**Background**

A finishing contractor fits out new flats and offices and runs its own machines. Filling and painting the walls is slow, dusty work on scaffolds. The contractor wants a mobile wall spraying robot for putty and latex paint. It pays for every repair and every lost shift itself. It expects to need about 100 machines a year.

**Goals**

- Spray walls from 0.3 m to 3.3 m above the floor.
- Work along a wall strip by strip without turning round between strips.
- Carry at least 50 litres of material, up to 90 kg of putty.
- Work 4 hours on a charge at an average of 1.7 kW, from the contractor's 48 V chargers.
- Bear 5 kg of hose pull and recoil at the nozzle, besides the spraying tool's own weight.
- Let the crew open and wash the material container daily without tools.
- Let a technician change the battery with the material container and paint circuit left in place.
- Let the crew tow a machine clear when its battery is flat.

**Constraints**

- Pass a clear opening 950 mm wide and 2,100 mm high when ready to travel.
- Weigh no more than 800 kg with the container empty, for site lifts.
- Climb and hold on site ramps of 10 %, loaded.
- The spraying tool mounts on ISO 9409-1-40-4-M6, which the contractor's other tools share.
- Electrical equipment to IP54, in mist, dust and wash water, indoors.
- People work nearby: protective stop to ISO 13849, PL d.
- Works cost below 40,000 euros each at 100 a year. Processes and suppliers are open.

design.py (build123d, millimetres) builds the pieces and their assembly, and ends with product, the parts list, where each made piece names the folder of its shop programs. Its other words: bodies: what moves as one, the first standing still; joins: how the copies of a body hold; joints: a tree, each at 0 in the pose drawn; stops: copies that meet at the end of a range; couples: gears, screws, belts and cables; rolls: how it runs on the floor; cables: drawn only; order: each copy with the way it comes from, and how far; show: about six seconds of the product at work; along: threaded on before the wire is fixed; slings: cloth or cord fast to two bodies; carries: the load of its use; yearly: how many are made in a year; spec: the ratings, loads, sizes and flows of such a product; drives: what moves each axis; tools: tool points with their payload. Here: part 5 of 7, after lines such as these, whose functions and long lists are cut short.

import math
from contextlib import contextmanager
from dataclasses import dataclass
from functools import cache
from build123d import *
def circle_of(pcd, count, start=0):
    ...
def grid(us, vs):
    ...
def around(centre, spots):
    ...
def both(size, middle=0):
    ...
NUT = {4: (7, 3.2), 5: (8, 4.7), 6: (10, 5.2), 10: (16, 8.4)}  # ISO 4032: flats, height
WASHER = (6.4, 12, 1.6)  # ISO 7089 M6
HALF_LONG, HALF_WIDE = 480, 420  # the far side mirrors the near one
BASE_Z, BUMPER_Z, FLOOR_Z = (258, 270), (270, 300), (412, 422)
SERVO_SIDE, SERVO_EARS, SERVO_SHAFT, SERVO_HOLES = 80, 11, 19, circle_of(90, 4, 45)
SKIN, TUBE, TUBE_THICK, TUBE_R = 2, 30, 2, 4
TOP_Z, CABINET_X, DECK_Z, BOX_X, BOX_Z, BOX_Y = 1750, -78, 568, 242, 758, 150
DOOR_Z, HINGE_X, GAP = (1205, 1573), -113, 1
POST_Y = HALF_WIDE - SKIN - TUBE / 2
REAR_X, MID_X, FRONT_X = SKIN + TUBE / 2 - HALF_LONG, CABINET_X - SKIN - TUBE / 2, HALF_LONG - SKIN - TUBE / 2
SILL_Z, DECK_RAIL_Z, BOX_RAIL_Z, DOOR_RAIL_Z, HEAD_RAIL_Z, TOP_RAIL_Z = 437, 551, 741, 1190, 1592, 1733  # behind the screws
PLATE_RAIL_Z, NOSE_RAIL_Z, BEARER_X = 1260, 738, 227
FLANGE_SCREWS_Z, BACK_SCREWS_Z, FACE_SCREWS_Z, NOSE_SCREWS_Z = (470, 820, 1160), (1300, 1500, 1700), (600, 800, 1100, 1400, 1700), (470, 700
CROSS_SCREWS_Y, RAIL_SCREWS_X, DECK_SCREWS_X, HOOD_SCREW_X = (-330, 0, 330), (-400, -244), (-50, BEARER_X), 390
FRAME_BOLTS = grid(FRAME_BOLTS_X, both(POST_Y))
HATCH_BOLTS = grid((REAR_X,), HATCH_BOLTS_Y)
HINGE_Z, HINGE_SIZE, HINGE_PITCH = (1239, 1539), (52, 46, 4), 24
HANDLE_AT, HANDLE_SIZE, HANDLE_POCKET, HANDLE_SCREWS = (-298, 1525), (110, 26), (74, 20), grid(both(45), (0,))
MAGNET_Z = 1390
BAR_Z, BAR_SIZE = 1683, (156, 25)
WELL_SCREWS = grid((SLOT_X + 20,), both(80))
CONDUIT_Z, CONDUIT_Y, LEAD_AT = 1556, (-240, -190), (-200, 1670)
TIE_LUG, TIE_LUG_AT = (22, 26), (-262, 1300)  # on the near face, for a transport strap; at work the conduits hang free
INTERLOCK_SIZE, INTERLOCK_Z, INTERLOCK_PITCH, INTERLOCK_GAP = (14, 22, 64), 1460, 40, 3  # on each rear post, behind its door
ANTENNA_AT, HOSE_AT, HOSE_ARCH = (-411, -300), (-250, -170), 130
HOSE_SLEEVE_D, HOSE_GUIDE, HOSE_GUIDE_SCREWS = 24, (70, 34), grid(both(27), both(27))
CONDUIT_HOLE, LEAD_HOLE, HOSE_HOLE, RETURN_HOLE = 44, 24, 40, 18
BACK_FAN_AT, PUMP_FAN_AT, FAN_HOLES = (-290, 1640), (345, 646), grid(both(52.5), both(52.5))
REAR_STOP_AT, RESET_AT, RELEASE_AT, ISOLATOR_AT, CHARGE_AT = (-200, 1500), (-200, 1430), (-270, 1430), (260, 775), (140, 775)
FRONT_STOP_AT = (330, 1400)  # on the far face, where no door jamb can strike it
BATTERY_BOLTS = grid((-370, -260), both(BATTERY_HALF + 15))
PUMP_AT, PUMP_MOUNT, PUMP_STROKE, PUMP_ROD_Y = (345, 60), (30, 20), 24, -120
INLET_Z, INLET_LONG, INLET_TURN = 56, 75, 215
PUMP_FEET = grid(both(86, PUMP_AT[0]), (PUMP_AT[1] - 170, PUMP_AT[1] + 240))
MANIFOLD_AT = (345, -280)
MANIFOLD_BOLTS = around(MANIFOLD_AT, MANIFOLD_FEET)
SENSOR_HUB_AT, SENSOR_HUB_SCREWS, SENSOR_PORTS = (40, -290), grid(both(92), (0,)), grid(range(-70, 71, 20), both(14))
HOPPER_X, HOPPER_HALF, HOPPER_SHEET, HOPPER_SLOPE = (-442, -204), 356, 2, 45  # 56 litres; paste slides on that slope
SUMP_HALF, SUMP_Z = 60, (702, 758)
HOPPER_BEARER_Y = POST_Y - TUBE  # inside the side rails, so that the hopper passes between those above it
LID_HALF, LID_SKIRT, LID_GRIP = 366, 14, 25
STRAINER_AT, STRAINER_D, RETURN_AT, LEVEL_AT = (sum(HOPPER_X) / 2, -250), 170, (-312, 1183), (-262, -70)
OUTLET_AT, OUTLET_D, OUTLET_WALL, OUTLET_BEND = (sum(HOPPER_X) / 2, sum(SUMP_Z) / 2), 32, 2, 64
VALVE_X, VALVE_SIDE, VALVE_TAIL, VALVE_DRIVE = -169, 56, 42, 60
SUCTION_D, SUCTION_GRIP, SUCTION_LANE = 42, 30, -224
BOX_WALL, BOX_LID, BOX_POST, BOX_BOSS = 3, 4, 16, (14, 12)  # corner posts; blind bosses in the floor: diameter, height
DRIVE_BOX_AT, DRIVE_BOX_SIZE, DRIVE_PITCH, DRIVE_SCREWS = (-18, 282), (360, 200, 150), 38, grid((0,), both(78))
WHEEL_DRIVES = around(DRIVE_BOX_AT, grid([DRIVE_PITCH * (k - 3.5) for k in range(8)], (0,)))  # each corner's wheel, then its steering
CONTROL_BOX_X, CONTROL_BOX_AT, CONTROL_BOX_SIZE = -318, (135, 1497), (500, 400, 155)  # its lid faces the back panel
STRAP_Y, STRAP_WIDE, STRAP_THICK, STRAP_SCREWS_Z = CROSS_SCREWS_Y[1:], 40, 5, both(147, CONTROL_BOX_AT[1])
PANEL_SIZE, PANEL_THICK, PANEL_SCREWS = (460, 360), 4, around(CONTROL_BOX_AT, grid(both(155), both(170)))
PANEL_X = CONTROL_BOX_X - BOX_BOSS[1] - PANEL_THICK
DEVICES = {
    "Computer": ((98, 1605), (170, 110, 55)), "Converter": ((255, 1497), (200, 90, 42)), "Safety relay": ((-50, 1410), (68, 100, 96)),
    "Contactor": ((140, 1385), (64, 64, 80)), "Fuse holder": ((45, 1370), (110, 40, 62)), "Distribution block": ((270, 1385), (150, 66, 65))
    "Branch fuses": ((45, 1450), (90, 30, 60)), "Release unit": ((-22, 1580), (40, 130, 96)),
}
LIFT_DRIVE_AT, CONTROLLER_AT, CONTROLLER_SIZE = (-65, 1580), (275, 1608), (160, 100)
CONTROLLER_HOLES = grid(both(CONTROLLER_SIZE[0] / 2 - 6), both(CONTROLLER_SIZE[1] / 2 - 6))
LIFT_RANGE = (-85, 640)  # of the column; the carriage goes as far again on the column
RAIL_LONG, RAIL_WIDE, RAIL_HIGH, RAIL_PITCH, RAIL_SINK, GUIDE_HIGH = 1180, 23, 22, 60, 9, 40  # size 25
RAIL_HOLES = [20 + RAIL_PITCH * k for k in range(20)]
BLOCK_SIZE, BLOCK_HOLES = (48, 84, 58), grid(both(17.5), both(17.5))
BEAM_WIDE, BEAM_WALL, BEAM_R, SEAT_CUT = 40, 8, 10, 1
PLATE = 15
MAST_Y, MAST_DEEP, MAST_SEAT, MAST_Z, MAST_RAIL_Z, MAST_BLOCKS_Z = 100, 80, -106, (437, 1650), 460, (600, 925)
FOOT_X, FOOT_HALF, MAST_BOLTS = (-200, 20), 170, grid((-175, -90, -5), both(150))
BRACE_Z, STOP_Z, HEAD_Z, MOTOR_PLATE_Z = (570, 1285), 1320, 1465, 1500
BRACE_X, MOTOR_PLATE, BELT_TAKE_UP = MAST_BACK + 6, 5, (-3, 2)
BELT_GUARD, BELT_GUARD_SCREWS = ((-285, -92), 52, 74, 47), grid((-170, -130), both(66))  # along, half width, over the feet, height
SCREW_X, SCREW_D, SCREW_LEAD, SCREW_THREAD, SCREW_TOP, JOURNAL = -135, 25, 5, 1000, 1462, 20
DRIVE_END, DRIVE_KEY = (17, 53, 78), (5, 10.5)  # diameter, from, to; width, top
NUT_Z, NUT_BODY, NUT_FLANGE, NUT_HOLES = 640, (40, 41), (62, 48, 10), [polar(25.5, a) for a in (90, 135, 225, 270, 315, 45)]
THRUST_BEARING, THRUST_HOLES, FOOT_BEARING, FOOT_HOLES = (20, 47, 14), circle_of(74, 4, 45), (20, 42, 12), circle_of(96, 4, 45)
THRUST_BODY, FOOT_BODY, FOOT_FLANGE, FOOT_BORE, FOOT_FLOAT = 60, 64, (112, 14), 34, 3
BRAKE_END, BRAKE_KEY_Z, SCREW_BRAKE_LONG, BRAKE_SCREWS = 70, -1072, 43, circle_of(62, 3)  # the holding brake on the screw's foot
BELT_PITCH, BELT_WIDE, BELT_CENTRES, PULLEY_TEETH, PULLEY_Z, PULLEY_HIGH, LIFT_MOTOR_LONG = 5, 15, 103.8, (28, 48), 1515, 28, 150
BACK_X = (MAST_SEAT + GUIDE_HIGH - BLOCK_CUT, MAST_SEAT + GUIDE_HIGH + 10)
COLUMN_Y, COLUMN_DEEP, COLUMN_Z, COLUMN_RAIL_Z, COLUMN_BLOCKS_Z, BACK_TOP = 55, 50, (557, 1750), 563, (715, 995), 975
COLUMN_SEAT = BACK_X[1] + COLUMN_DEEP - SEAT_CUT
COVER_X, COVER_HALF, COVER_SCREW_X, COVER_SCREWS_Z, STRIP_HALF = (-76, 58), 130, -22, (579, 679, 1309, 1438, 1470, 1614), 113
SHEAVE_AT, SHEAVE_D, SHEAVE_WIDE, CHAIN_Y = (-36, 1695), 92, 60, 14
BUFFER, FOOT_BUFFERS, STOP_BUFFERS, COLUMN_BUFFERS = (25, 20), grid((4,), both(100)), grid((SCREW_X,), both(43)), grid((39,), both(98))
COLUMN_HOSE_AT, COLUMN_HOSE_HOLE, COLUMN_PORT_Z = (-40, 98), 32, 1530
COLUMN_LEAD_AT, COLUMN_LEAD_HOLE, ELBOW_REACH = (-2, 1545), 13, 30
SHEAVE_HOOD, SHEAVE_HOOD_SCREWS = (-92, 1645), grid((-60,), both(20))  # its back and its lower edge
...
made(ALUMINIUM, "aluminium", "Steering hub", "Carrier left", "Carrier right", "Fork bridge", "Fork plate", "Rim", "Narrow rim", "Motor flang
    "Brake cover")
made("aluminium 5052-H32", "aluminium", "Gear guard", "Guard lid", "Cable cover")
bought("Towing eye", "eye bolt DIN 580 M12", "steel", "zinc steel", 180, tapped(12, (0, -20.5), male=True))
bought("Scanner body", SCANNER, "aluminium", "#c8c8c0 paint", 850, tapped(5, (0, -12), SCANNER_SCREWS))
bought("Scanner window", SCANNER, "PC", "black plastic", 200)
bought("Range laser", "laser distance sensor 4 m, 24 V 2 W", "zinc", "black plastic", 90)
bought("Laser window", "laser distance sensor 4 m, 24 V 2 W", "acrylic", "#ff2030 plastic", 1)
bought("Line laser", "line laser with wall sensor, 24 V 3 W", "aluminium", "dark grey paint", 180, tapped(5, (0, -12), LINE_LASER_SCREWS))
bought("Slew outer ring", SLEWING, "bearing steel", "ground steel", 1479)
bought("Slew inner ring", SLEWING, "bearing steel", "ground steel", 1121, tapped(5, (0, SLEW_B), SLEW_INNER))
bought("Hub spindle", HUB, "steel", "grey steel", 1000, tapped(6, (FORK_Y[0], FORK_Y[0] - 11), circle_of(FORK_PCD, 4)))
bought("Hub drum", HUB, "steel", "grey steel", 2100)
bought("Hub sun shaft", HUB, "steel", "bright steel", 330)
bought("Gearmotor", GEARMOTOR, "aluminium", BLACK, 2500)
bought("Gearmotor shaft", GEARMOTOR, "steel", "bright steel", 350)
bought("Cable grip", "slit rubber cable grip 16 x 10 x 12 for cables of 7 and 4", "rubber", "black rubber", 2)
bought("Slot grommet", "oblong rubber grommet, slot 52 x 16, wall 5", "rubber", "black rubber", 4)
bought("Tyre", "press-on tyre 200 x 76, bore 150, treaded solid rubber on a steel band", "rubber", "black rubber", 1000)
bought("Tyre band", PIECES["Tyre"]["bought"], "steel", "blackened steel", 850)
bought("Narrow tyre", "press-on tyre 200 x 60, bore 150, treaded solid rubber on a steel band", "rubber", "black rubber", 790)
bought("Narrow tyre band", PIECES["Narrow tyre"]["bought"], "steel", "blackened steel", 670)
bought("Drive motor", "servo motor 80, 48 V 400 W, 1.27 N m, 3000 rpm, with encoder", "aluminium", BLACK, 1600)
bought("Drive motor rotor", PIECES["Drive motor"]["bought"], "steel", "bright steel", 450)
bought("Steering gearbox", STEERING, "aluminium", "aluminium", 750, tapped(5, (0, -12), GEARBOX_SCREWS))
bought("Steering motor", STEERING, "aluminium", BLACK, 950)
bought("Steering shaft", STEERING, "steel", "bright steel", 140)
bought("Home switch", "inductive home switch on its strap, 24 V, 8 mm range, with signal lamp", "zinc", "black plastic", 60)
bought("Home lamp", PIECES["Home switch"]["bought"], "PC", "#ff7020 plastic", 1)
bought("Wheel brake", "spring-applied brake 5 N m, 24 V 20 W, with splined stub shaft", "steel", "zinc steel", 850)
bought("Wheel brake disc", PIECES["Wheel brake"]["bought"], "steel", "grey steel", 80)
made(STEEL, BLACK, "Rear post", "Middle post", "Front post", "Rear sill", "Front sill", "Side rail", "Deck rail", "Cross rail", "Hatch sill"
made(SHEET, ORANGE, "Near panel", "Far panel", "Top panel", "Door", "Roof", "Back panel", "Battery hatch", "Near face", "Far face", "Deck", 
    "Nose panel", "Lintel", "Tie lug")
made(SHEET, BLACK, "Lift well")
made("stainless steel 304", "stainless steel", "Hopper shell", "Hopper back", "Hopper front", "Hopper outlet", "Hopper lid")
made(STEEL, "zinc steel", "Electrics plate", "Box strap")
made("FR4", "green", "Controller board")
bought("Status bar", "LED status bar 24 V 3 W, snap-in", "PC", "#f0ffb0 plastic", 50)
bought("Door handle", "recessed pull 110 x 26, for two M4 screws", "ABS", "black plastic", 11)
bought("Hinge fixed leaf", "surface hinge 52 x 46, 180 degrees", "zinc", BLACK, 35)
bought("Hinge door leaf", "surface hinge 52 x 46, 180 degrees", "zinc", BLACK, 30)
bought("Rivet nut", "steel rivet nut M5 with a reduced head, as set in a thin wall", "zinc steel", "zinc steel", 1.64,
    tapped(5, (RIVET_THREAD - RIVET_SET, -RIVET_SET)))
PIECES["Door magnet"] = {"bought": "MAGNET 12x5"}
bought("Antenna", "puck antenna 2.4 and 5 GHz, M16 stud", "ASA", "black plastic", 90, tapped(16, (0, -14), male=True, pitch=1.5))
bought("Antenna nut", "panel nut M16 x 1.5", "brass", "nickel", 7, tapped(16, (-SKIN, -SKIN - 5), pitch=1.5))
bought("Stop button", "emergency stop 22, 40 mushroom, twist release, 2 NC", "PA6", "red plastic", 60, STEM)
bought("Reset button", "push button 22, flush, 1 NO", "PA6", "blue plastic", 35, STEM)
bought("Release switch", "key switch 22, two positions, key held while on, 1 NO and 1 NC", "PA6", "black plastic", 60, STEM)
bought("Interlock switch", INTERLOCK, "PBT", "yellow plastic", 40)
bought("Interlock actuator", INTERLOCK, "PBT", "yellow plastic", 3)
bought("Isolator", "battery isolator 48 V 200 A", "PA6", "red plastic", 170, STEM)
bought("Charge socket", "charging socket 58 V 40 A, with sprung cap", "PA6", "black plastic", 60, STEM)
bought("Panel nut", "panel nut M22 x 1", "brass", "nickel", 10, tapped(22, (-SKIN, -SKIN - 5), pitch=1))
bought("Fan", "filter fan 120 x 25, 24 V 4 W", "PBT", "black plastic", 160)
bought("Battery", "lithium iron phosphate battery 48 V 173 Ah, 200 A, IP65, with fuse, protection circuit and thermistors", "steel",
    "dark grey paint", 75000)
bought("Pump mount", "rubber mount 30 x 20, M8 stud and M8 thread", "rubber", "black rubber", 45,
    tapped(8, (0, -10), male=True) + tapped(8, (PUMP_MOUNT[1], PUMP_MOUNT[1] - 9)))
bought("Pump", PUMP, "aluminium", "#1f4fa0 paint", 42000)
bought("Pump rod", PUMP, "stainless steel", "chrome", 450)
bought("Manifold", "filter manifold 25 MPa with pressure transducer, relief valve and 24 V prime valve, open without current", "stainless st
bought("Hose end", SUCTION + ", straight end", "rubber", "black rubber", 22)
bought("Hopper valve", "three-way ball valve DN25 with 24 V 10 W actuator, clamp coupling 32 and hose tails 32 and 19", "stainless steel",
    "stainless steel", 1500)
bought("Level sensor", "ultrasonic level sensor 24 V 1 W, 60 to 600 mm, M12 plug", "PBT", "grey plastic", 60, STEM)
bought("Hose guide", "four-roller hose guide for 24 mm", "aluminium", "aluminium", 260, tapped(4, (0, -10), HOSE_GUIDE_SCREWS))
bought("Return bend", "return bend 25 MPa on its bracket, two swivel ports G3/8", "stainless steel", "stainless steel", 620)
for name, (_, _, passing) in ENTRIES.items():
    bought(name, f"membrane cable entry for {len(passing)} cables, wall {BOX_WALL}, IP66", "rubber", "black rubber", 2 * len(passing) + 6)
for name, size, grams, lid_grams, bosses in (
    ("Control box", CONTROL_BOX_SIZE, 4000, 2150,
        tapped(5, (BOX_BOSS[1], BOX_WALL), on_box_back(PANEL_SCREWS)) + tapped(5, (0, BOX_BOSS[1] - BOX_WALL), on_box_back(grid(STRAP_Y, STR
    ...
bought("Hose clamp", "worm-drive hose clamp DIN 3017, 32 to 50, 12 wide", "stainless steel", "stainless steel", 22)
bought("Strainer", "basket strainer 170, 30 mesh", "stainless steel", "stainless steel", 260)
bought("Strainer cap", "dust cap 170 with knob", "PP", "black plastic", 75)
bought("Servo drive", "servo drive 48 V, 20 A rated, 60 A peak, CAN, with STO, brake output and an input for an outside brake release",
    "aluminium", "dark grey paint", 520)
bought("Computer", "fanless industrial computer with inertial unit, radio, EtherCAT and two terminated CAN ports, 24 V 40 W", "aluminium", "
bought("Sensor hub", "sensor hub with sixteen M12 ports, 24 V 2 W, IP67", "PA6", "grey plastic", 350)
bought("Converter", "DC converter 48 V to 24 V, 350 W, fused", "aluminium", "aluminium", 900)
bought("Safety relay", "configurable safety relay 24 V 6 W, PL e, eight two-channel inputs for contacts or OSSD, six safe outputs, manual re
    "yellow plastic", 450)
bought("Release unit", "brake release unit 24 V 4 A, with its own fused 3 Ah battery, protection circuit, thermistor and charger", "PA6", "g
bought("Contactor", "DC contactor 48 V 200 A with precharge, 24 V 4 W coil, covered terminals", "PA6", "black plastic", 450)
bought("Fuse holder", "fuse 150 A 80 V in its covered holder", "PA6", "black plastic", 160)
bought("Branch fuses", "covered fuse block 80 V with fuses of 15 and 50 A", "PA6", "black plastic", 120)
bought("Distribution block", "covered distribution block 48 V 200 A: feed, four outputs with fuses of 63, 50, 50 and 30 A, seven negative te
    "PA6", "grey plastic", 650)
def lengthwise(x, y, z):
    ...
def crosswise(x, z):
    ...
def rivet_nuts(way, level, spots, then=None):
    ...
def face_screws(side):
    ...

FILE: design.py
def build_frame():
    """Two sides welded in a jig and tied by the cross rails; coated, given their rivet nuts, then bolted on the floor."""
    sides = []
    with aside("frame", "+z", 40):
        for y in both(POST_Y):
            with aside(f"frame side {len(sides) + 1}", "+y", 40):
                rear = fit("Rear post", Pos(REAR_X, y, FLOOR_Z[1]), "+z", 0)
                rails = [fit("Side rail" if z > SILL_Z else "Rear sill", lengthwise(REAR_BAY[0], y, z), "+z", 40, on=rear, by="weld")
                    for z in (SILL_Z, DOOR_RAIL_Z, HEAD_RAIL_Z, TOP_RAIL_Z)]
                middle, sill = fit("Middle post", Pos(MID_X, y, FLOOR_Z[1]), "+x", 40, on=rails, by="weld"), rails[1]
                rails = [fit("Deck rail" if z > SILL_Z else "Front sill", lengthwise(FRONT_BAY[0], y, z), "+z", 40, on=middle, by="weld")
                    for z in (SILL_Z, DECK_RAIL_Z, BOX_RAIL_Z)[:2 + (y > 0)]]
                sides.append((rear, fit("Front post", Pos(FRONT_X, y, FLOOR_Z[1]), "+x", 40, on=rails, by="weld"), rails[1], sill))
        rear, front, deck, door_sills = zip(*sides)
        across = [fit("Cross rail", crosswise(REAR_X, z), "-y", 40, on=rear, by="weld") for z in (DOOR_RAIL_Z, PLATE_RAIL_Z, TOP_RAIL_Z)]
        for y, sill in zip(both(HOPPER_BEARER_Y), door_sills):
            fit("Side rail", lengthwise(REAR_BAY[0], y, DOOR_RAIL_Z), "+x", 600, on=[sill, across[0]], by="weld")
        for z in (SILL_Z, NOSE_RAIL_Z):
            fit("Cross rail", crosswise(FRONT_X, z), "+y", 40, on=front, by="weld")
        fit("Cross rail", crosswise(BEARER_X, DECK_RAIL_Z), "+x", 260, on=deck, by="weld")
        for side, way in ((-1, "-y"), (1, "+y")):
            rivet_nuts(way, side * (HALF_WIDE - SKIN), SIDE_SCREWS + FAR_SCREWS * (side > 0) + TOP_SCREWS + grid((MID_X,), HINGE_SCREWS_Z))
        rivet_nuts("-x", REAR[1], BACK_SCREWS + grid(CROSS_SCREWS_Y, (DOOR_RAIL_Z,)) + grid(both(POST_Y), FLANGE_SCREWS_Z))
        rivet_nuts("+x", REAR_BAY[0], STRAP_FEET)
        for y in both(POST_Y):
            rivet_nuts("+x", REAR_BAY[0], grid((y,), INTERLOCK_SCREWS_Z), [0, y / 5, 0])
        rivet_nuts("+y", TUBE / 2 - POST_Y, RETURN_BEND_SCREWS, [80, 0, 0])
        rivet_nuts("+x", FACE[0], face_screws(-1) + face_screws(1))
        rivet_nuts("+x", HALF_LONG - SKIN, NOSE_SCREWS + grid(CROSS_SCREWS_Y, (NOSE_RAIL_Z,)))
        rivet_nuts("+z", DOOR_RAIL_Z + TUBE / 2, HOPPER_SCREWS)
        rivet_nuts("+z", TOP_RAIL_Z + TUBE / 2, grid(RAIL_SCREWS_X, both(POST_Y)))
        rivet_nuts("+z", DECK_Z - SKIN, grid(DECK_SCREWS_X, (-POST_Y,)))
        rivet_nuts("+z", BOX_Z - SKIN, grid((*DECK_SCREWS_X, HOOD_SCREW_X), (POST_Y,)))
    screws("Cap", 8, 12, "+z", FLOOR_Z[1] + TUBE_THICK, FRAME_BOLTS, travel=TUBE + 14)
    with aside("hatch sill", "-x", 60):
        fit("Hatch sill", crosswise(REAR_X, SILL_Z) * Pos(0, 0, GAP), "+z", 0)
        rivet_nuts("-x", REAR[1], grid(CROSS_SCREWS_Y, (SILL_Z,)))
    screws("Cap", 8, 12, "+z", FLOOR_Z[1] + TUBE_THICK, HATCH_BOLTS, travel=TUBE + 14, then=[-60, 0, 0])


VALVE = Pos(VALVE_X, SUCTION_LANE, OUTLET_AT[1])
SPOUT = VALVE * PUMP_TAIL * Pos(0, 0, VALVE_SIDE / 2 + VALVE_TAIL)
PUMP_INLET = Pos(*PUMP_AT, FLOOR_Z[1] + PUMP_MOUNT[1]) * INLET * Pos(0, 0, INLET_LONG)


def hose_end(name, at, stub):
    with aside(name, "+z", SUCTION_GRIP + 5, at):
        end = fit("Hose end", at, "+z", 0, on=stub, by="press")
        fit("Hose clamp", at, "-z", SUCTION_GRIP, on=end, by="clamp")


def on_plate(centre):
    return rearward(PANEL_X, *centre)


def fit_entries(box):
    for name, (at, wall, _) in ENTRIES.items():
        if at is box:
            fit(name, wall, "+z", 12)


def shut_box(name, size, at, travel):
    fit(name + " lid", at * Pos(0, 0, size[2] - BOX_LID), "+z", travel)
    screws("Button", 5, 12, "+z", size[2], lid_screws(size), at, travel=travel)


def build_supply():
    floor = Pos(0, 0, FLOOR_Z[1])
    fit("Battery", floor, "+z", 1350)
    screws("Cap", 8, 14, "+z", 4, BATTERY_BOLTS, floor)
    with aside("drive box", "+z", 0, path=[[0, 0, 345], [720, 0, 0]]):
        fit("Drive box", DRIVE_BOX, "+z", 0)
        fit_entries(DRIVE_BOX)
    put([place("Servo drive", floor * Pos(*centre, BOX_WALL)) for centre in WHEEL_DRIVES], "+z", 360)
    screws("Cap", 4, 14, "+z", BOX_WALL + 3, [s for centre in WHEEL_DRIVES for s in around(centre, DRIVE_SCREWS)], floor, travel=360)
    shut_box("Drive box", DRIVE_BOX_SIZE, DRIVE_BOX, 200)
    fit("Sensor hub", floor * Pos(*SENSOR_HUB_AT), "+z", 360)
    screws("Cap", 4, 10, "+z", 3, around(SENSOR_HUB_AT, SENSOR_HUB_SCREWS), floor)
    put([place("Pump mount", floor * Pos(*foot_at)) for foot_at in PUMP_FEET], "+z", 360)
    pump = floor * Pos(*PUMP_AT, PUMP_MOUNT[1])
    put(unit := [place("Pump", pump), place("Pump rod", pump, "piston")], "+z", 360)
    screws("Cap", 8, 14, "+z", PUMP_MOUNT[1] + 6, PUMP_FEET, floor, travel=360)
    hose_end("hose at the pump", PUMP_INLET, unit[0])
    JOINTS.append({"name": "pump", "type": "slide", "on": "base", "moves": "piston", "at": spot_of(pump, 0, PUMP_ROD_Y, 160), "axis": [0, 0, 1],
        "range": both(PUMP_STROKE / 2)})
    STOPS.extend({"joint": "pump", "at": end, "between": unit[::-1]} for end in both(PUMP_STROKE / 2))
    DRIVES.append({"joint": "pump", "by": unit, "rated": 8400, "peak": 9500, "speed": 220})
    fit("Manifold", floor * Pos(*MANIFOLD_AT), "+z", 360)
    screws("Cap", 8, 16, "+z", 8, MANIFOLD_BOLTS, floor, travel=360)
    with aside("hopper", "+z", 1100):  # TIG welded
        shell = fit("Hopper shell", Location(), "+z", 0)
        fit("Hopper back", Pos(HOPPER_X[0] - HOPPER_SHEET, 0, 0), "-x", 30, on=shell, by="weld")
        fit("Hopper front", Pos(HOPPER_X[1], 0, 0), "+x", 30, on=shell, by="weld")
        outlet = fit("Hopper outlet", Pos(OUTLET_AT[0], HOPPER_SHEET - SUMP_HALF, OUTLET_AT[1]), "-y", 20, on=shell, by="weld")
    panel_screws("+z", DOOR_Z[0] + HOPPER_SHEET, HOPPER_SCREWS)
    grommets(RETURN_HOLE, "+x", HOPPER_X[1] + HOPPER_SHEET, [RETURN_AT])
    hose_end("hose at the valve", SPOUT, fit("Hopper valve", VALVE, "+x", 25, on=outlet, by="clamp"))
    put([place("Return bend", Location())], "+y", 10, then=[160, 0, 0])
    screws("Button", 5, 12, "+y", TUBE / 2 - POST_Y + 3, RETURN_BEND_SCREWS, then=[80, 0, 0])


def cover_hopper():
    """Lid, strainer and cap pass the near door with everything else in place, and need no tool."""
    top = DOOR_Z[0] + 2 * HOPPER_SHEET
    with aside("hopper lid", "+z", 0, path=[[0, 0, LID_SKIRT + 4], [0, -900, 0]]):
        lid = fit("Hopper lid", Pos(0, 0, top - HOPPER_SHEET), "+z", 0, on="Hopper shell-1", by="rests")
        panel_fitting("Level sensor", Pos(*LEVEL_AT, top))
    strainer, cap = place("Strainer", Pos(*STRAINER_AT, top)), place("Strainer cap", Pos(*STRAINER_AT, top + 3))
    for copy, under, deep in ((strainer, lid, 110), (cap, strainer, 10)):
        put([copy], "+z", deep + LID_GRIP, then=[0, -400, 0])
        join(copy, "rests", under)


def build_electrics():
    rail = REAR_BAY[0]
    put([place("Box strap", Pos(0, y, 0)) for y in STRAP_Y], "+x", 60)
    screws("Cap", 5, 16, "+x", rail + STRAP_THICK, STRAP_FEET, travel=170)
    with aside("control box", "-x", 220):
        fit("Control box", CONTROL_BOX, "+z", 0)
        fit_entries(CONTROL_BOX)
        with aside("electrics", "-x", 170):
            fit("Electrics plate", Pos(PANEL_X, 0, 0), "+z", 0)
            for name, (centre, _) in DEVICES.items():
                fit(name, on_plate(centre), "+z", 150)
                screws("Cap", 4, 8, "+z", 3, device_screws(name), on_plate(centre))
            fit("Servo drive", on_plate(LIFT_DRIVE_AT), "+z", 150)
            screws("Cap", 4, 8, "+z", 3, DRIVE_SCREWS, on_plate(LIFT_DRIVE_AT))
            board = on_plate(CONTROLLER_AT)
            put([place("Standoff", board * Pos(*spot)) for spot in CONTROLLER_HOLES], "+z", 20, board)
            fit("Controller board", board * Pos(0, 0, STANDOFF), "+z", 60)
            screws("Button", 3, 6, "+z", STANDOFF + BOARD, CONTROLLER_HOLES, board)
        screws("Button", 5, 10, "-x", PANEL_X, PANEL_SCREWS, travel=170)
    screws("Button", 5, 12, "+x", CONTROL_BOX_X + STRAP_THICK, grid(STRAP_Y, STRAP_SCREWS_Z))
    shut_box("Control box", CONTROL_BOX_SIZE, CONTROL_BOX, 40)
    for y in both(POST_Y):
        put([place("Interlock switch", Pos(rail, y, INTERLOCK_Z))], "+x", 5, then=[0, y / 5, 0])
        screws("Button", 5, 25, "+x", rail + INTERLOCK_SIZE[0], grid((y,), INTERLOCK_SCREWS_Z), then=[0, y / 5, 0])


def on_side(side, x, z):
    """On the outside of the near (-1) or far (1) side; x runs forward."""
    return frame((x, side * HALF_WIDE, z), (1, 0, 0), (0, side, 0))


def on_back(y, z):
    return frame((-HALF_LONG, y, z), (0, -1, 0), (-1, 0, 0))


def panel_screws(way, level, spots):
    screws("Button", 5, 12, way, level, spots)


def panel_fitting(piece, at, nut="Panel nut"):
    fit(piece, at, "+z", 60)
    fit(nut, at, "-z", 55)


def fit_fan(at):
    fit("Fan", at * Pos(0, 0, -SKIN) * FLIP, "+z", 30)
    screws("Button", 4, 35, "+z", 0, FAN_HOLES, at)
    nuts(4, "-z", -SKIN - 25, FAN_HOLES, at)


def build_panels():
    ORDER[-1].append({"put": [place("Lift well", Location())], "path": [[0, 0, 340], [620, 0, 0]]})
    screws("Button", 5, 10, "+z", FLOOR_Z[1] + SKIN, WELL_SCREWS, travel=360)
    ORDER[-1].append({"put": [place("Deck", Location())], "path": [[0, 0, 200], [620, 0, 0]]})
    panel_screws("+z", DECK_Z, grid(DECK_SCREWS_X, (-POST_Y,)))
    panel_screws("+z", BOX_Z, grid(DECK_SCREWS_X, (POST_Y,)))
    with aside("near face", "+z", 1250):
        fit("Tie lug", Pos(CABINET_X, *TIE_LUG_AT), "+x", 10, on=fit("Near face", Location(), "+z", 0), by="weld")
    fit("Far face", Location(), "+z", 1250)
    panel_screws("+x", CABINET_X, face_screws(-1) + face_screws(1))
    grommets(CONDUIT_HOLE, "+x", CABINET_X, grid(CONDUIT_Y, (CONDUIT_Z,)))
    grommets(LEAD_HOLE, "+x", CABINET_X, [LEAD_AT])
    panel_fitting("Stop button", Pos(CABINET_X, *FRONT_STOP_AT) * TOWARD["+x"])
    with aside("roof", "+z", 120):
        fit("Lintel", Location(), "-z", 20, on=fit("Roof", Pos(0, 0, TOP_Z), "+z", 0), by="weld")
        panel_fitting("Antenna", Pos(*ANTENNA_AT, TOP_Z), "Antenna nut")
        fit("Hose guide", Pos(*HOSE_AT, TOP_Z - SKIN), "-z", 20)
        screws("Button", 4, 10, "+z", TOP_Z, around(HOSE_AT, HOSE_GUIDE_SCREWS))
    panel_screws("+z", TOP_Z, grid(RAIL_SCREWS_X, both(POST_Y)))
    with aside("back panel", "-x", 70):
        fit("Back panel", Location(), "+z", 0)
        panel_fitting("Stop button", on_back(*REAR_STOP_AT))
        panel_fitting("Reset button", on_back(*RESET_AT))
        panel_fitting("Release switch", on_back(*RELEASE_AT))
        fit_fan(on_back(*BACK_FAN_AT))
    panel_screws("-x", -HALF_LONG, BACK_SCREWS)
    with aside("battery hatch", "-x", 70):
        fit("Battery hatch", Location(), "+z", 0)
        panel_fitting("Isolator", on_back(*ISOLATOR_AT))
        panel_fitting("Charge socket", on_back(*CHARGE_AT))
    panel_screws("-x", -HALF_LONG, HATCH_SCREWS)
    fit("Near panel", Location(), "-y", 60)
    with aside("far panel", "+y", 70):
        fit("Far panel", Location(), "+z", 0)
        fit_fan(on_side(1, *PUMP_FAN_AT))
    panel_screws("-x", -HALF_LONG, grid(both(POST_Y), FLANGE_SCREWS_Z))
    cover_hopper()
    for side, name, way in ((-1, "near", "-y"), (1, "far", "+y")):
        panel_screws(way, side * HALF_WIDE, SIDE_SCREWS + FAR_SCREWS * (side > 0))
        bar = on_side(side, (CABINET_X - HALF_LONG) / 2, BAR_Z) * Rot(0, 0, 180 * (side > 0))
        fit("Status bar", bar, "+z", 25, on=fit("Top panel", bar, "+z", 20), by="snap")
        panel_screws(way, side * HALF_WIDE, TOP_SCREWS)
        fit("Door magnet", on_side(side, REAR_X, MAGNET_Z) * Pos(0, 0, -SKIN - 5), "+z", 12, on=f"Rear post-{1 + (side > 0)}", by="glue")
        build_door(side, name + " door", way)
    ORDER[-1].append({"put": [place("Hood", Location())], "path": [[0, 0, 200], [300, 0, 0]]})
    panel_screws("+z", BOX_Z, [(HOOD_SCREW_X, POST_Y)])
    fit("Nose panel", Location(), "+x", 40)
    panel_screws("+x", HALF_LONG, NOSE_SCREWS + grid(CROSS_SCREWS_Y, (NOSE_RAIL_Z,)))


def build_door(side, body, way):
    thick = HINGE_SIZE[2]
    leaves = []
    with aside(body, way, 40):
        door = fit("Door", Pos(HANDLE_AT[0], side * (HALF_WIDE - SKIN / 2), HANDLE_AT[1]) * Rot(90, 0, 0), "+z", 0, body)
        fit("Door handle", pull := on_side(side, *HANDLE_AT), "+z", 25, body)
        screws("Button", 4, 10, "+z", 2, HANDLE_SCREWS, pull, body)
        nuts(4, "-z", -SKIN, HANDLE_SCREWS, pull, body)
        tag = on_side(side, REAR_BAY[0] + INTERLOCK_SIZE[0] / 2, INTERLOCK_Z) * Pos(0, 0, -SKIN) * FLIP
        fit("Interlock actuator", tag, "+z", 10, body, door, "glue")
        for z in HINGE_Z:
            at = on_side(side, HINGE_X, z)
            put(leaves := [place("Hinge door leaf", at, body), place("Hinge fixed leaf", at)], "+z", 15, at)
        spots = grid((HINGE_X - LEAF_OFFSET,), HINGE_SCREWS_Z)
        screws("Sunk", 5, 12, way, side * (HALF_WIDE + thick), spots, body=body, black=True)
        nuts(5, "+y" if side < 0 else "-y", side * (HALF_WIDE - SKIN), spots, body=body)
    screws("Sunk", 5, 16, way, side * (HALF_WIDE + thick), grid((MID_X,), HINGE_SCREWS_Z), black=True)
    hinge(body, "base", body, Pos(HINGE_X, side * (HALF_WIDE + thick), HINGE_Z[0]), "+z" if side < 0 else "-z", (0, 180), holds_by="hand")  # shut, it is held by the magnet in the rear post
    STOPS.extend([{"joint": body, "at": 0, "between": [door, f"Rear post-{1 + (side > 0)}"]}, {"joint": body, "at": 180, "between": leaves}])


made(STEEL, BLACK, "Mast beam", "Mast foot", "Mast brace", "Stop plate", "Head plate", "Motor plate")
made(STEEL, ORANGE, "Column beam", "Back plate", "Column foot", "Column head", "Nut bracket", "Gusset")
made(STEEL, ORANGE, "Carriage side", "Carriage plate", "Chain lug", "Platform", "Carriage belly", "Carriage wall", "Carriage rib")
made(SHEET, BLACK, "Belt guard")
made(SHEET, ORANGE, "Near column cover", "Far column cover", "Column strip", "Column back", "Sheave hood", "Carriage cover")
made(ALUMINIUM, "aluminium", "Cover spacer", "Foot housing", "Sheave spacer")
made(ALUMINIUM, BLACK, "Base cap")
made("steel C45", "zinc steel", "Thrust housing", "Sheave", "Sheave axle")
made(STEEL, "zinc steel", "Thrust cap")
GUIDE = "profile rail and carriage 25, standard, 1180 long, 26.5 kN"
bought("Guide rail", GUIDE, "bearing steel", "ground steel", 3790)
bought("Guide block", GUIDE, "bearing steel", "ground steel", 510, tapped(6, (GUIDE_HIGH, GUIDE_HIGH - 8), BLOCK_HOLES, "x"))
BALL_SCREW = "ball screw and nut 25 x 5, thread 1000 long, 16.9 kN"
bought("Ball screw", BALL_SCREW, "bearing steel", "bright steel", 3750, tapped(JOURNAL, (53, 38), male=True, pitch=1))
bought("Ball nut", BALL_SCREW, "bearing steel", "grey steel", 368)
bought("Lock nut", "precision lock nut M20 x 1", "steel", "blackened steel", 75, tapped(JOURNAL, (39, 51), pitch=1))
bought("Parallel key", "key DIN 6885 A 5 x 5 x 20", "steel C45", "bright steel", 4)
bought("Motor pulley", "timing pulley HTD 5M, 28 teeth, bore 19, keyed", "steel", "blackened steel", 220, tapped(5, (18, 12.3), [(0, 4.5)], "x"))
bought("Screw pulley", "timing pulley HTD 5M, 48 teeth, bore 17, keyed, without flanges", "aluminium", "aluminium", 250, tapped(5, (17, 10.8), [(0, 4.5)], "x"))
bought("Timing belt", "timing belt round-tooth 5 mm, 15 wide, endless, 400 long, 80 teeth", "rubber", "black rubber", 20, flexible=True)
bought("Lift motor", "servo motor 80, 48 V 750 W, 2.4 N m, 3000 rpm, IP65, with 3.2 N m brake and multi-turn absolute encoder", "aluminium", BLACK, 3000)
bought("Lift motor rotor", PIECES["Lift motor"]["bought"], "steel", "bright steel", 700)
bought("Screw brake", "enclosed spring-applied brake 5 N m, 24 V 20 W, keyed bore 17, with pulse sensor", "steel", "zinc steel", 1000)
bought("Screw brake disc", PIECES["Screw brake"]["bought"], "steel", "grey steel", 150)
BLIND = "roller way cover 262 wide, 850 draw, with return spring"
bought("Blind case", BLIND, "aluminium", BLACK, 600)
bought("Blind band", BLIND, "fabric", "black fabric", 15, flexible=True)
bought("Blind bar", BLIND, "aluminium", BLACK, 65)
bought("Buffer", "rubber buffer 25 x 20, M6 stud", "rubber", "black rubber", 20, tapped(6, (0, -12), male=True))
bought("Top buffer", "rubber buffer 25 x 20, M6 thread", "rubber", "black rubber", 18, tapped(6, (0, 11)))
bought("Limit switch", "inductive proximity switch M12, 24 V, 4 mm range", "brass", "nickel", 30, tapped(12, (0, -8), male=True, pitch=1))
bought("Circlip", "external circlip DIN 471 20 x 1.2", "spring steel", "blackened steel", 1.3, flexible=True)
bought("Shim ring", "shim ring DIN 988 20 x 28 x 1", "steel", "bright steel", 2.3)
ELBOW_FITTING = "bulkhead elbow G3/8, 25 MPa, with lock nut"
bought("Bulkhead elbow", ELBOW_FITTING, "stainless steel", "stainless steel", 170, tapped(16.7, (0, 12), male=True, pitch=1.337))
bought("Bulkhead nut", ELBOW_FITTING, "stainless steel", "stainless steel", 11, tapped(16.7, (0, 7), pitch=1.337))
bought("Chain anchor", "leaf chain anchor M10 for LH0822", "steel", "zinc steel", 55, tapped(10, (0, -38), male=True))
bought("Junction box", "junction box IP65 with conduit glands, the arm's connectors, fuses of 40 and 20 A and the encoders' backup cell", "aluminium",
    BLACK, 650)
bought("Tilt switch", "tilt switch 24 V on its bracket, opens at 5 degrees", "stainless steel", "stainless steel", 50)
SCREW, JUNCTION = Pos(SCREW_X, 0, SCREW_TOP), Pos(JUNCTION_X, 0, PLATFORM_Z + SEAT_CUT)
SHEAVE = Pos(SHEAVE_AT[0], 0, SHEAVE_AT[1]) * TOWARD["+y"]
KEYED = Rot(0, 0, 135)  # the screw is turned so that its pulley's set screw is reached from the rear
COLUMN_PORT = frame((COLUMN_HOSE_AT[0], COVER_HALF, COLUMN_PORT_Z), (-1, 0, 0), (0, 1, 0))

TILT = Pos(J1_X, 0, PLATFORM_Z + BASE_FLANGE / 2) * Rot(0, 0, TILT_ANGLE) * Pos(0, TILT_FLAT - BASE_D / 2, 0) * TOWARD["-y"]


def buffers(z, spots, body, way="+z"):
    put(names := [place("Buffer", Pos(*spot, z) * TOWARD[way], body) for spot in spots], way, 14)
    return names


def anchors(z, spots, body):
    put([place("Chain anchor", Pos(*spot, z + PLATE), body) for spot in spots], "+z", 42)
    for k in range(2):  # nut and lock nut
        nuts(10, "-z", z - k * NUT[10][1], spots, body=body, travel=26)


def fit_rail(x, y, z, levels, body, rider):
    """The screws under the two blocks go in last, with the blocks pushed along."""
    at, blocks = Pos(x, y, z), [place("Guide block", Pos(x, y, level), rider) for level in levels]
    put([place("Guide rail", at, body), *blocks], "+x", 140)
    for covered in (False, True):
        spots = [(0, hole) for hole in RAIL_HOLES if any(abs(z + hole - level) < BLOCK_SIZE[1] / 2 + 8 for level in levels) == covered]
        screws("Cap", 6, 20, "+x", RAIL_HIGH - RAIL_SINK, spots, at, body, 140)
    ORDER[-1][-1]["aside"] = {name: [0, 0, 2 * RAIL_PITCH] for name in blocks}


def build_carriage():
    """MIG welded, then milled at the guide blocks' seats and on the platform."""
    inner = fit("Carriage plate", Location(), "+z", 0, "carriage")
    fit("Chain lug", Pos(0, 0, LUG_Z), "-x", 20, "carriage", inner, "weld")
    sides = [fit("Carriage side", Pos(0, side * sum(CARRIAGE_Y) / 2, 0), way, 20, "carriage", inner, "weld") for side, way in ((-1, "-y"), (1, "+y"))]
    for z in RIB_Z:
        fit("Carriage rib", Pos(LEG_X - SKIN - RIB / 2, 0, z), "+x", 40, "carriage", sides, "weld")
    fit("Carriage belly", Location(), "+z", 130, "carriage", sides, "weld")
    platform = fit("Platform", Pos(0, 0, PLATFORM_Z), "+z", 30, "carriage", sides, "weld")
    fit("Carriage wall", Location(), "-x", 40, "carriage", [*sides, platform], "weld")
    anchors(LUG_Z, ANCHORS[1], "carriage")
    return inner


def build_column():
    """MIG welded and machined, then fitted with its rails and the chain sheave."""
    back = fit("Back plate", Location(), "+z", 0, "column")
    bracket = fit("Nut bracket", Pos(0, 0, NUT_Z), "-x", 20, "column", back, "weld")
    for y in both(51):
        fit("Gusset", Pos(BACK_X[0], y, NUT_Z), "-z", 100, "column", [back, bracket], "weld")
    beams = [fit("Column beam", Pos(COLUMN_SEAT, y, COLUMN_Z[0]), "+x", 60, "column", back, "weld") for y in both(COLUMN_Y)]
    foot_plate = fit("Column foot", Pos(0, 0, COLUMN_Z[0] - PLATE), "-z", 20, "column", beams, "weld")
    fit("Column head", Pos(0, 0, COLUMN_Z[1]), "+z", 20, "column", beams, "weld")
    fit("Column back", Location(), "-x", 40, "column", beams, "weld")
    grommets(COLUMN_HOSE_HOLE, "+z", COLUMN_Z[1] + PLATE, [COLUMN_HOSE_AT], body="column")
    with aside("sheave", "-x", 120):
        sheave = fit("Sheave", SHEAVE, "+z", 0, "sheave")
        for end in (SHEAVE, SHEAVE * FLIP):
            _, outer = bearing(FOOT_BEARING, "BEARING 6004", 69, end * Pos(0, 0, SHEAVE_WIDE / 2 - FOOT_BEARING[2]), "+z", 15, "column", "sheave")
            join(outer, "press", sheave)
    put([place("Sheave spacer", end * Pos(0, 0, SHEAVE_WIDE / 2), "column") for end in (SHEAVE, SHEAVE * FLIP)], "-x", 120)
    fit("Sheave axle", SHEAVE, "+z", 220, "column")
    for end in (SHEAVE, SHEAVE * FLIP):
        fit("Shim ring", end * Pos(0, 0, AXLE_HALF), "+z", 12, "column")
        ORDER[-1].append({"put": [place("Circlip", end * Pos(0, 0, AXLE_GROOVE + 0.05), "column")], "in_place": "opened"})
    for side in both(COLUMN_Y):
        fit_rail(COLUMN_SEAT, side, COLUMN_RAIL_Z, COLUMN_BLOCKS_Z, "column", "carriage")
    hinge("sheave", "column", "sheave", SHEAVE)
    put(top := [place("Top buffer", Pos(*spot, COLUMN_Z[1]) * FLIP, "column") for spot in COLUMN_BUFFERS], "-z", 14)
    screws("Cap", 6, 25, "+z", COLUMN_Z[1] + PLATE, COLUMN_BUFFERS, body="column")
    return bracket, foot_plate, buffers(COLUMN_Z[0], COLUMN_BUFFERS, "column")[0], top[0]


def build_screw_drive():
    fit("Thrust housing", SCREW, "+z", 230)
    put(unit := [place("Ball screw", SCREW * KEYED, "lift screw"), place("Ball nut", Pos(SCREW_X, 0, NUT_Z), "column")], "-z", 1150)
    screws("Cap", 6, 20, "-z", NUT_Z - NUT_FLANGE[2], around(SCREW_AT, NUT_HOLES), body="column")
    for k in range(2):
        bearing(THRUST_BEARING, "angular contact ball bearing 7204, 20 x 47 x 14", 110, SCREW * Pos(0, 0, k * THRUST_BEARING[2]), "+z", 200,
            "lift screw", "base")
    fit("Thrust cap", SCREW, "+z", 200)
    screws("Cap", 6, 25, "+z", THRUST_HIGH + 4, THRUST_HOLES, SCREW)
    fit("Lock nut", SCREW, "+z", 200, "lift screw")
    fit("Parallel key", SCREW * KEYED, "+x", 10, "lift screw")
    bearing(FOOT_BEARING, "BEARING 6004", 69, low := SCREW * Pos(0, 0, -SCREW_THREAD - FOOT_BEARING[2]), "-z", 100, "lift screw", "base")
    ORDER[-1].append({"put": [clip := place("Circlip", low * FLIP * Pos(0, 0, 0.05), "lift screw")], "in_place": "opened"})
    join(clip, "press", unit[0])  # it springs shut on the bottom of its groove
    foot = Pos(SCREW_X, 0, FLOOR_Z[1])
    fit("Parallel key", SCREW * KEYED * BRAKE_KEY, "+x", 10, "lift screw")
    fit("Foot housing", foot, "-z", 110)
    washers("-z", -FOOT_FLANGE[1], FOOT_HOLES, foot)
    screws("Cap", 6, 25, "-z", -FOOT_FLANGE[1] - WASHER[2], FOOT_HOLES, foot)
    brake = foot * Pos(0, 0, -FOOT_FLANGE[1]) * FLIP  # on the screw itself, so that it holds the lift without the belt
    put([place("Screw brake", brake), place("Screw brake disc", brake * KEYED.inverse(), "lift screw")], "+z", 45, brake)
    screws("Cap", 4, 50, "+z", SCREW_BRAKE_LONG, BRAKE_SCREWS, brake)
    servo = Pos(*MOTOR_AT, MOTOR_PLATE_Z)
    put(motor := [place("Lift motor", servo), place("Lift motor rotor", servo, "lift rotor")], "-z", 60)
    screws("Cap", 6, 25, "-z", -SERVO_EARS, SERVO_HOLES, servo)
    nuts(6, "+z", MOTOR_PLATE, SERVO_HOLES, servo)
    wheels = []
    for piece, at, body, key_top in (("Motor pulley", Pos(*MOTOR_AT, PULLEY_Z), "lift rotor", 12),
        ("Screw pulley", Pos(*SCREW_AT, PULLEY_Z) * KEYED, "lift screw", DRIVE_KEY[1])):
        wheels.append(fit(piece, at, "+z", 150, body))
        screws("Set", 5, 6, "+x", key_top + 6, [(0, 4.5)], at, body)
    ORDER[-1].append({"put": [belt := place("Timing belt", Pos(*SCREW_AT, PULLEY_Z + 18))], "in_place": "wound"})
    fit("Belt guard", plate := Pos(0, 0, MOTOR_PLATE_Z + MOTOR_PLATE), "+z", 160)
    screws("Button", 4, 8, "+z", SKIN, BELT_GUARD_SCREWS, plate)
    hinge("lift screw", "base", "lift screw", SCREW)
    hinge("lift rotor", "base", "lift rotor", servo)
    COUPLES.append({"follows": "lift screw", "drive": "lift", "ratio": -360 / SCREW_LEAD, "between": unit, "unit": True})
    COUPLES.append({"follows": "lift rotor", "drive": "lift screw", "between": wheels, "belt": belt})
    DRIVES.append({"joint": "lift", "by": motor, "rated": 4500, "peak": 13000, "speed": 145, "brake": True})


def build_lift():
    low, high = LIFT_RANGE
    with aside("lift", "+z", 1400):
        foot = fit("Mast foot", Pos(0, 0, FLOOR_Z[1]), "+z", 0)
        beams = [fit("Mast beam", Pos(MAST_SEAT, y, MAST_Z[0]), "+z", 20, on=foot, by="weld") for y in both(MAST_Y)]
        for z in BRACE_Z:
            fit("Mast brace", Pos(BRACE_X, 0, z), "-x", 30, on=beams, by="weld")
        for piece, z in (("Stop plate", STOP_Z), ("Head plate", HEAD_Z), ("Motor plate", MOTOR_PLATE_Z)):
            fit(piece, Pos(0, 0, z), "-x", 130, on=beams, by="weld")
        case = fit("Blind case", Location(), "+z", 20)
        screws("Button", 5, 12, "+z", MAST_Z[0] + 3, BLIND_CASE_SCREWS)
        put([place("Limit switch", Pos(BRACE_X, 40, z) * TOWARD["-x"]) for z in BRACE_Z], "-x", 20)
        for side in both(MAST_Y):
            fit_rail(MAST_SEAT, side, MAST_RAIL_Z, MAST_BLOCKS_Z, "base", "column")
        lower, upper = buffers(MAST_Z[0], FOOT_BUFFERS, "base")[0], buffers(STOP_Z, STOP_BUFFERS, "base", "-z")[0]
        anchors(HEAD_Z, ANCHORS[0], "base")
        with aside("column", "+x", 200):
            bracket, column_foot, rest, top = build_column()
        screws("Cap", 6, 16, "+x", BACK_X[1], block_screws(MAST_Y, MAST_BLOCKS_Z), body="column", travel=150)
        build_screw_drive()
        fit("Sheave hood", Location(), "-x", 60, "column")
        screws("Button", 5, 12, "+z", COLUMN_Z[1] + PLATE + SKIN, SHEAVE_HOOD_SCREWS, body="column")
        put([bar := place("Blind bar", Location(), "column")], "-z", PLATE + 5, then=[160, 0, 0])
        ORDER[-1].append({"put": [band := place("Blind band", Location())], "in_place": "wound"})
        join(band, "glue", case, bar)
        screws("Button", 5, 12, "-z", COLUMN_Z[0] - PLATE - BLIND_BAR, BLIND_BAR_SCREWS, body="column")
        with aside("carriage", "+x", 80):
            inner = build_carriage()
        screws("Cap", 6, 20, "+x", INNER_X[1], block_screws(COLUMN_Y, COLUMN_BLOCKS_Z), body="carriage", travel=480)
        for side, way in ((-1, "-y"), (1, "+y")):
            put([place("Cover spacer", Pos(COVER_SCREW_X, side * AXLE_HALF, z) * TOWARD[way], "column") for z in COVER_SCREWS_Z], way, 70)
            with aside(f"column cover {way}", way, 60):
                fit("Far column cover" if side > 0 else "Near column cover", Pos(0, side * (COVER_HALF - SKIN / 2), 0), way, 0, "column")
                if side > 0:
                    fit("Bulkhead elbow", COLUMN_PORT, "-z", 45, "column")
                    fit("Bulkhead nut", COLUMN_PORT, "+z", 45, "column")
                    grommets(COLUMN_LEAD_HOLE, way, COVER_HALF, [COLUMN_LEAD_AT], body="column")
            screws("Button", 6, 65, way, side * COVER_HALF, grid((COVER_SCREW_X,), COVER_SCREWS_Z), body="column")
        fit("Column strip", Location(), "+z", 1250, "column")
        screws("Button", 5, 10, "+x", COVER_X[1], STRIP_SCREWS, body="column")
        fit("Carriage cover", Location(), "+x", 30, "carriage")
        screws("Button", 5, 10, "+x", LEG_X, grid(both(90), RIB_Z), body="carriage")
    screws("Cap", 10, 25, "+z", MAST_Z[0], MAST_BOLTS)
    JOINTS.append({"name": "lift", "type": "slide", "on": "base", "moves": "column", "at": [BACK_X[0], 0, MAST_BLOCKS_Z[0]], "axis": [0, 0, 1],
        "range": LIFT_RANGE})
    JOINTS.append({"name": "carriage", "type": "slide", "on": "column", "moves": "carriage", "at": [INNER_X[0], 0, COLUMN_BLOCKS_Z[0]],
        "axis": [0, 0, 1], "range": LIFT_RANGE})
    COUPLES.append({"follows": "carriage", "drive": "lift", "ratio": 1, "cable": True})  # two leaf chains over the sheave, drawn as cables
    STOPS.extend({"joint": joint, "at": end, "between": pair}
        for joint, end, pair in (("lift", low, [column_foot, lower]), ("lift", high, [bracket, upper]), ("carriage", low, [inner, rest]),
        ("carriage", high, [inner, top])))


def build_arm_fittings():
    box, cap = JUNCTION, Pos(J1_X, 0, UNDER_Z) * FLIP
    fit("Junction box", box, "+z", 80, "carriage")
    screws("Cap", 5, 12, "+z", 3, JUNCTION_SCREWS, box, "carriage")
    fit("Base cap", cap, "+z", 40, "carriage")
    screws("Button", 4, 8, "+z", 4, CAP_HOLES, cap, "carriage", 40)
    fit("Tilt switch", TILT, "+z", 20, "carriage")
    screws("Button", 4, 10, "+z", 3, CENTRE, TILT, "carriage")


def output_of(seat, size):
    return seat * Pos(0, 0, MODULES[size].output[1])


# The frames of the arm as it stands: each module's seat, and each link on the output before it
J1 = Pos(J1_X, 0, J1_SEAT)
SHOULDER = output_of(J1, 40)
J2 = SHOULDER * SEATS["shoulder"][1]
UPPER = output_of(J2, 40) * Rot(0, 0, -UPPER_ARM_SLOPE)
J3 = UPPER * SEATS["upper arm"][1]
ELBOW_FOLD = UPPER_ARM_SLOPE + 90 - FOREARM_LEAN
ELBOW = output_of(J3, 32) * Rot(0, 0, -ELBOW_FOLD)
J4 = ELBOW * SEATS["elbow"][1]
FORE = output_of(J4, 20)
J5 = ELBOW * frame((FOREARM, ELBOW_OFFSET, ELBOW_RISE + WRIST_SIDE), (-1, 0, 0), (0, 0, -1))
HAND = output_of(J5, 20) * Rot(0, 0, FOREARM_LEAN)
J6 = HAND * SEATS["hand"][1]
TOOL = output_of(J6, 20)
HEAD = Pos(spot_of(TOOL, 0, 0, TOOL_HIGH))
# The jacket's frames, each with its z along the arm
ARM_CUFF_FRAME = UPPER * frame((sum(ARM_CUFF_X) / 2, 0, BEAM_Z + COLLAR_SHIFT), (0, 1, 0), (1, 0, 0))
WRIST_CUFF_FRAME = FORE * Pos(0, 0, WRIST_CUFF_AT)
WRIST_CENTRE = Pos(spot_of(HAND, 0, 0, HAND_RISE))
END_PANELS = {"shoulder": SHOULDER * Pos(0, 0, CLOTH), "elbow": FORE * Pos(0, 0, ELBOW_HEM), "wrist": WRIST_CENTRE * Pos(0, 0, WRIST_BOTTOM) * FLIP,
    "hand back": WRIST_CENTRE * frame((HAND_SLEEVE_X[0] - CLOTH, 0, 0), (0, 1, 0), (1, 0, 0)),
    "hand front": WRIST_CENTRE * frame((HAND_SLEEVE_X[1], 0, 0), (0, 1, 0), (1, 0, 0))}
LINKS = {"shoulder": SHOULDER, "upper arm": UPPER, "elbow": ELBOW, "forearm": FORE, "hand": HAND, "head": TOOL}

# Axis: module, ratio, seat, the link that carries it, the link that it turns, range.
# Within these ranges the controller keeps the arm off the column, the cabinet and its own conduits
AXES = {
    "J1": (40, 100, J1, "carriage", "shoulder", (-170, 170)),
    "J2": (40, 100, J2, "shoulder", "upper arm", (UPPER_ARM_SLOPE - 180, UPPER_ARM_SLOPE + 40)),
    "J3": (32, 100, J3, "upper arm", "elbow", (ELBOW_FOLD - 160, ELBOW_FOLD + 70)),
    "J4": (20, 80, J4, "elbow", "forearm", (-170, 170)),
    "J5": (20, 80, J5, "forearm", "hand", (-30 - FOREARM_LEAN, 210 - FOREARM_LEAN)),
    "J6": (20, 50, J6, "hand", "head", (-180, 180)),
}
# Module: grams of reducer housing, output and input, stator, rotor, brake; motor's N m, peak N m and rpm; brake's N m
RATINGS = {40: ((5236, 1540, 660, 920, 367, 560), 4.3, 12, 1300, 5), 32: ((3060, 900, 400, 509, 177, 620), 2.4, 6.7, 1700, 3),
    20: ((938, 276, 120, 140, 54, 170), 0.5, 1.4, 3500, 0.6)}
REDUCERS = {(40, 100): (265, 568), (32, 100): (137, 333), (20, 80): (34, 74), (20, 50): (25, 56)}  # rated and peak N m
EFFICIENCY = {40: 0.65, 32: 0.65, 20: 0.7}

made("aluminium A356", ORANGE, "Shoulder", "Upper arm", "Elbow", "Wrist", "Hand")
made(ALUMINIUM, ORANGE, "Forearm tube", *(f"Cover {bore}" for bore in COVERS))
made(ALUMINIUM, BLACK, "Arm base")
made(ALUMINIUM, "aluminium", "Forearm spigot", "Tool flange", "Centring bush", *(f"{piece} {size}" for piece in ("Motor housing", "Cable tube") for size in MODULES))
made("aluminium 7075-T6", "aluminium", *(f"Rotor shaft {size}" for size in MODULES))
made("aluminium 5052-H32", "aluminium", "Head bracket", "Housing plate")
made("aluminium 3003-H14", BLACK, "Housing dome")
made(ALUMINIUM, "aluminium", "Cuff ring J4", "Cuff ring J6")
bought("Standoff", "hexagon standoff M3 x 8, male and female", "brass", "brass", 2,
    tapped(3, (0, -6), male=True) + tapped(3, (STANDOFF, STANDOFF - 6)))
bought("Spray gun", "automatic airless spray gun 25 MPa, 24 V 10 W coil, closed by spring, with reversible tip and guard", "stainless steel",
    "stainless steel", 1100, tapped(5, (HEAD_LOW + HEAD_SHEET, HEAD_LOW + HEAD_SHEET + 12), GUN_SCREWS) + tapped(12,
    (HEAD_LOW + HEAD_SHEET, HEAD_LOW + HEAD_SHEET + 12), GUN_INLET, pitch=1.5) + tapped(12, (GUN_TOP, GUN_TOP - 10), GUN_PORT, pitch=1.5)
    + tapped(8, (GUN_X[0], GUN_X[0] + 12), [(0, GUN_Z)], "x"))
bought("Needle knob", "knurled thumb screw M8 with locking patch", "stainless steel", "blackened steel", 25,
    tapped(8, (GUN_X[0] - 4, GUN_X[0] + 10), [(0, GUN_Z)], "x", male=True))
bought("Gun transducer", "flush pressure transducer 40 MPa, M12 x 1.5, 24 V, 4 to 20 mA", "stainless steel", "stainless steel", 70,
    tapped(12, (0, -9), male=True, pitch=1.5))
bought("Gun filter", "inlet block with tip filter, 25 MPa, M12 x 1.5 hollow screw", "stainless steel", "stainless steel", 650,
    tapped(12, (HEAD_LOW, HEAD_LOW + HEAD_SHEET + 12), GUN_INLET, male=True, pitch=1.5)
    + tapped(14, (FILTER_X[1], FILTER_X[1] - 10), [(0, GUN_VALVE_Z)], "x", pitch=1.5))
bought("Gun valve", "ball valve 25 MPa with M14 x 1.5 union and hose swivel", "stainless steel", "stainless steel", 280,
    tapped(14, (FILTER_X[1], FILTER_X[1] - 9), [(0, GUN_VALVE_Z)], "x", male=True, pitch=1.5))
bought("Head box", "EtherCAT input and distributor box, 24 V, IP67, with four M12 sockets and their plugs", "PBT", "dark grey plastic", 140,
    tapped(5, (HEAD_SHEET, HEAD_SHEET + 9), HEAD_BOX_SCREWS, "x"))
bought("Wall sensor", "three-beam laser distance sensor, 0.1 to 1 m, 24 V 3 W, IP67", "aluminium", "dark grey paint", 160)
bought("Sensor spacer", "hexagon spacer M5 x 70, female at both ends", "aluminium", "aluminium", 16,
    tapped(5, (0, 10)) + tapped(5, (WALL_SENSOR[0][0] - HEAD_SHEET, WALL_SENSOR[0][0] - HEAD_SHEET - 10)))
bought("Shunt regulator", "shunt regulator 48 V, clamps at 58 V, 50 W, 1 kW peak, with its resistor and thermal cut-out", "aluminium", "aluminium", 210)
bought("Shoulder gland", "cable gland M12 x 1.5", "PA6", "black plastic", 4, tapped(12, (0, -9), male=True, pitch=1.5))
bought("Head lamp", "LED work lamp 24 V 20 W", "aluminium", "aluminium", 380,
    tapped(5, (HEAD_TOP - HEAD_SHEET, HEAD_TOP - HEAD_SHEET - 10), LAMP_SCREWS))
bought("Lamp lens", "LED work lamp 24 V 20 W", "PC", "white plastic", 20)


def build_module(axis):
    """One joint module, built aside and screwed into the link that carries it."""
    size, ratio, at, link, turns, limits = AXES[axis]
    m, rotor = MODULES[size], axis + " rotor"
    grams, torque, peak, rpm, holding = RATINGS[size]
    rated_limit, peak_limit = REDUCERS[size, ratio]
    _, _, _, wall_low, brake_low, board = m.levels
    kind = f"{size} i{ratio}"
    reducer = f"strain wave reducer, hollow unit {size}, {ratio} to 1, {rated_limit} N m, bore {m.shaft[1]}, output with pilot {m.pilot} h6 and dowel hole"
    motor = f"frameless torque motor {m.motor[0]} x {m.motor[1]}, bore {m.motor[5]}, {torque} N m, 48 V"
    brake = f"slim spring-applied brake {holding} N m, 24 V 8 W, with splined hub of bore {m.bearing[0]}"
    bought(f"Reducer housing {kind}", reducer, "alloy steel", "grey steel", grams[0])
    bought(f"Reducer output {kind}", reducer, "bearing steel", "bright steel", grams[1],
        tapped(m.output[4], (m.output[1], m.output[1] - 2 * m.output[4]), m.output_holes))
    bought(f"Reducer input {kind}", reducer, "alloy steel", "bright steel", grams[2],
        tapped(m.shaft[5], (m.shaft[2], m.shaft[2] + ROTOR_ENGAGE + 1.5), circle_of(m.shaft[4], 6)))
    bought(f"Motor stator {size}", motor, "laminated silicon steel", "copper", grams[3])
    bought(f"Motor rotor {size}", motor, "steel ring with neodymium magnets", "nickel", grams[4])
    bought(f"Joint brake {size}", brake, "steel", "zinc steel", grams[5], tapped(3, (brake_low, brake_low + 7), circle_of(m.brake[2], 3, 60)))
    bought(f"Brake hub {size}", brake, "steel", "bright steel", round(grams[5] / 10))
    bought(f"Brake disc {size}", brake, "steel", "grey steel", round(grams[5] / 12))
    bought(f"Encoder ring {size}", f"absolute magnetic encoder ring, bore {m.bearing[0]}, 19 bit", "stainless steel", "grey steel", m.bearing[0])
    bought(f"Joint drive {size}", f"hollow-shaft servo drive {m.brake[0] + 2}, 48 V {45 if size > 20 else 16} A peak, EtherCAT, with 24 V logic supply, multi-turn encoder reader, brake output and STO", "FR4", "green plastic", m.brake[0])
    with aside(axis + " module", "+z", 170, at):
        put(unit := [place(f"Reducer housing {kind}", at, link), place(f"Reducer output {kind}", LINKS[turns] * Pos(0, 0, -m.output[1]), turns),
            place(f"Reducer input {kind}", at, rotor)], "+z", 0)
        shaft = fit(f"Rotor shaft {size}", at, "-z", 10, rotor)
        magnets = fit(f"Motor rotor {size}", at, "-z", 75, rotor, shaft, "glue")
        screws("Cap", m.shaft[5], m.shaft[6], "-z", rotor_back(m), circle_of(m.shaft[4], 6), at, rotor)
        with aside(axis + " stator", "-z", 130, at):
            housing = fit(f"Motor housing {size}", at, "-z", 0, link)
            stator = fit(f"Motor stator {size}", at, "+z", 90, link, housing, "glue")
        inner, _ = bearing(m.bearing, "thin section ball bearing {} x {} x {}".format(*m.bearing), m.bearing[0] - 4, at * Pos(0, 0, wall_low), "-z",
            35, rotor, link)
        join(inner, "press", shaft)
        fit(f"Brake hub {size}", at, "-z", 25, rotor, shaft, "glue")  # the flat carries the torque
        put([place(f"Joint brake {size}", at, link), place(f"Brake disc {size}", at, rotor)], "-z", 25, at)
        screws("Cap", m.brake[3], m.brake[1] + (9 if size > 20 else 8), "-z", brake_low, m.brake_holes, at, link)
        fit(f"Encoder ring {size}", at, "-z", 8, rotor, shaft, "glue")
        put([place("Standoff", at * Pos(x, y, brake_low) * FLIP, link) for x, y in circle_of(m.brake[2], 3, 60)], "-z", 8, at)
        fit(f"Joint drive {size}", at, "-z", 10, link)
        screws("Button", 3, 6, "-z", board - BOARD, circle_of(m.brake[2], 3, 60), at, link)
    if ringed := axis in CUFF_RINGS:
        fit(f"Cuff ring {axis}", at * Pos(0, 0, m.flange[1]), "+z", 15, link)
    screws("Cap", m.flange[3], m.flange[4], "+z", m.flange[1] + ringed * CUFF_RING_FLANGE, m.flange_holes, at, link)
    hinge(axis, link, turns, at, limits=limits)
    hinge(rotor, link, rotor, at)
    COUPLES.append({"follows": rotor, "drive": axis, "ratio": -ratio, "between": [unit[2], unit[1]], "unit": True})
    gain = ratio * EFFICIENCY[size]
    DRIVES.append({"joint": axis, "by": [stator, magnets], "rated": min(rated_limit, int(torque * gain)), "peak": min(peak_limit, int(peak * gain)),
        "speed": min(360, int(6 * rpm / ratio)), "brake": True})


def mount_on(axis, piece, at):
    """Puts a link over the pilot and the diamond pin of a module's output, screws it down, and lines the module's bore."""
    size, ratio, seat, _, body, _ = AXES[axis]
    m, output = MODULES[size], f"Reducer output {size} i{ratio}"
    bought(pin := f"Locating pin {m.pin}", f"hardened diamond locating pin, head {m.pin} g6 x {m.pin}, press shank {m.pin} m6", "bearing steel",
        "ground steel", round(m.pin**3 / 70, 1))
    fit(pin, at * Pos(*m.pin_hole[0]), "+z", 2 * m.pin, body, f"{output}-{len(PLACES[output])}", "press")
    link = fit(piece, at, "+z", 20, body)
    screws("Cap", m.output[4], m.output[5], "+z", m.foot, m.output_holes, at, body)
    fit(f"Cable tube {size}", seat, "+z", 380, body, link, "glue")
    return link

def close_with_cover(bore, at, body):
    ring = round(bore - 0.1 - 2 * O_GROOVE[1], 1)
    PIECES[f"O-ring {bore}"] = {"bought": f"ORING {ring}x{O_CORD}"}
    with aside(f"{body} cover {bore}", "+z", 15, at):
        cover = fit(f"Cover {bore}", at, "+z", 0, body)
        ORDER[-1].append({"put": [place(f"O-ring {bore}", at * Pos(0, 0, -COVER_SPIGOT / 2), body)], "in_place": "opened"})
    screws("Button", COVERS[bore][1], 10, "+z", COVER_FLANGE, cover_holes(bore), at, body, 120)
    return cover
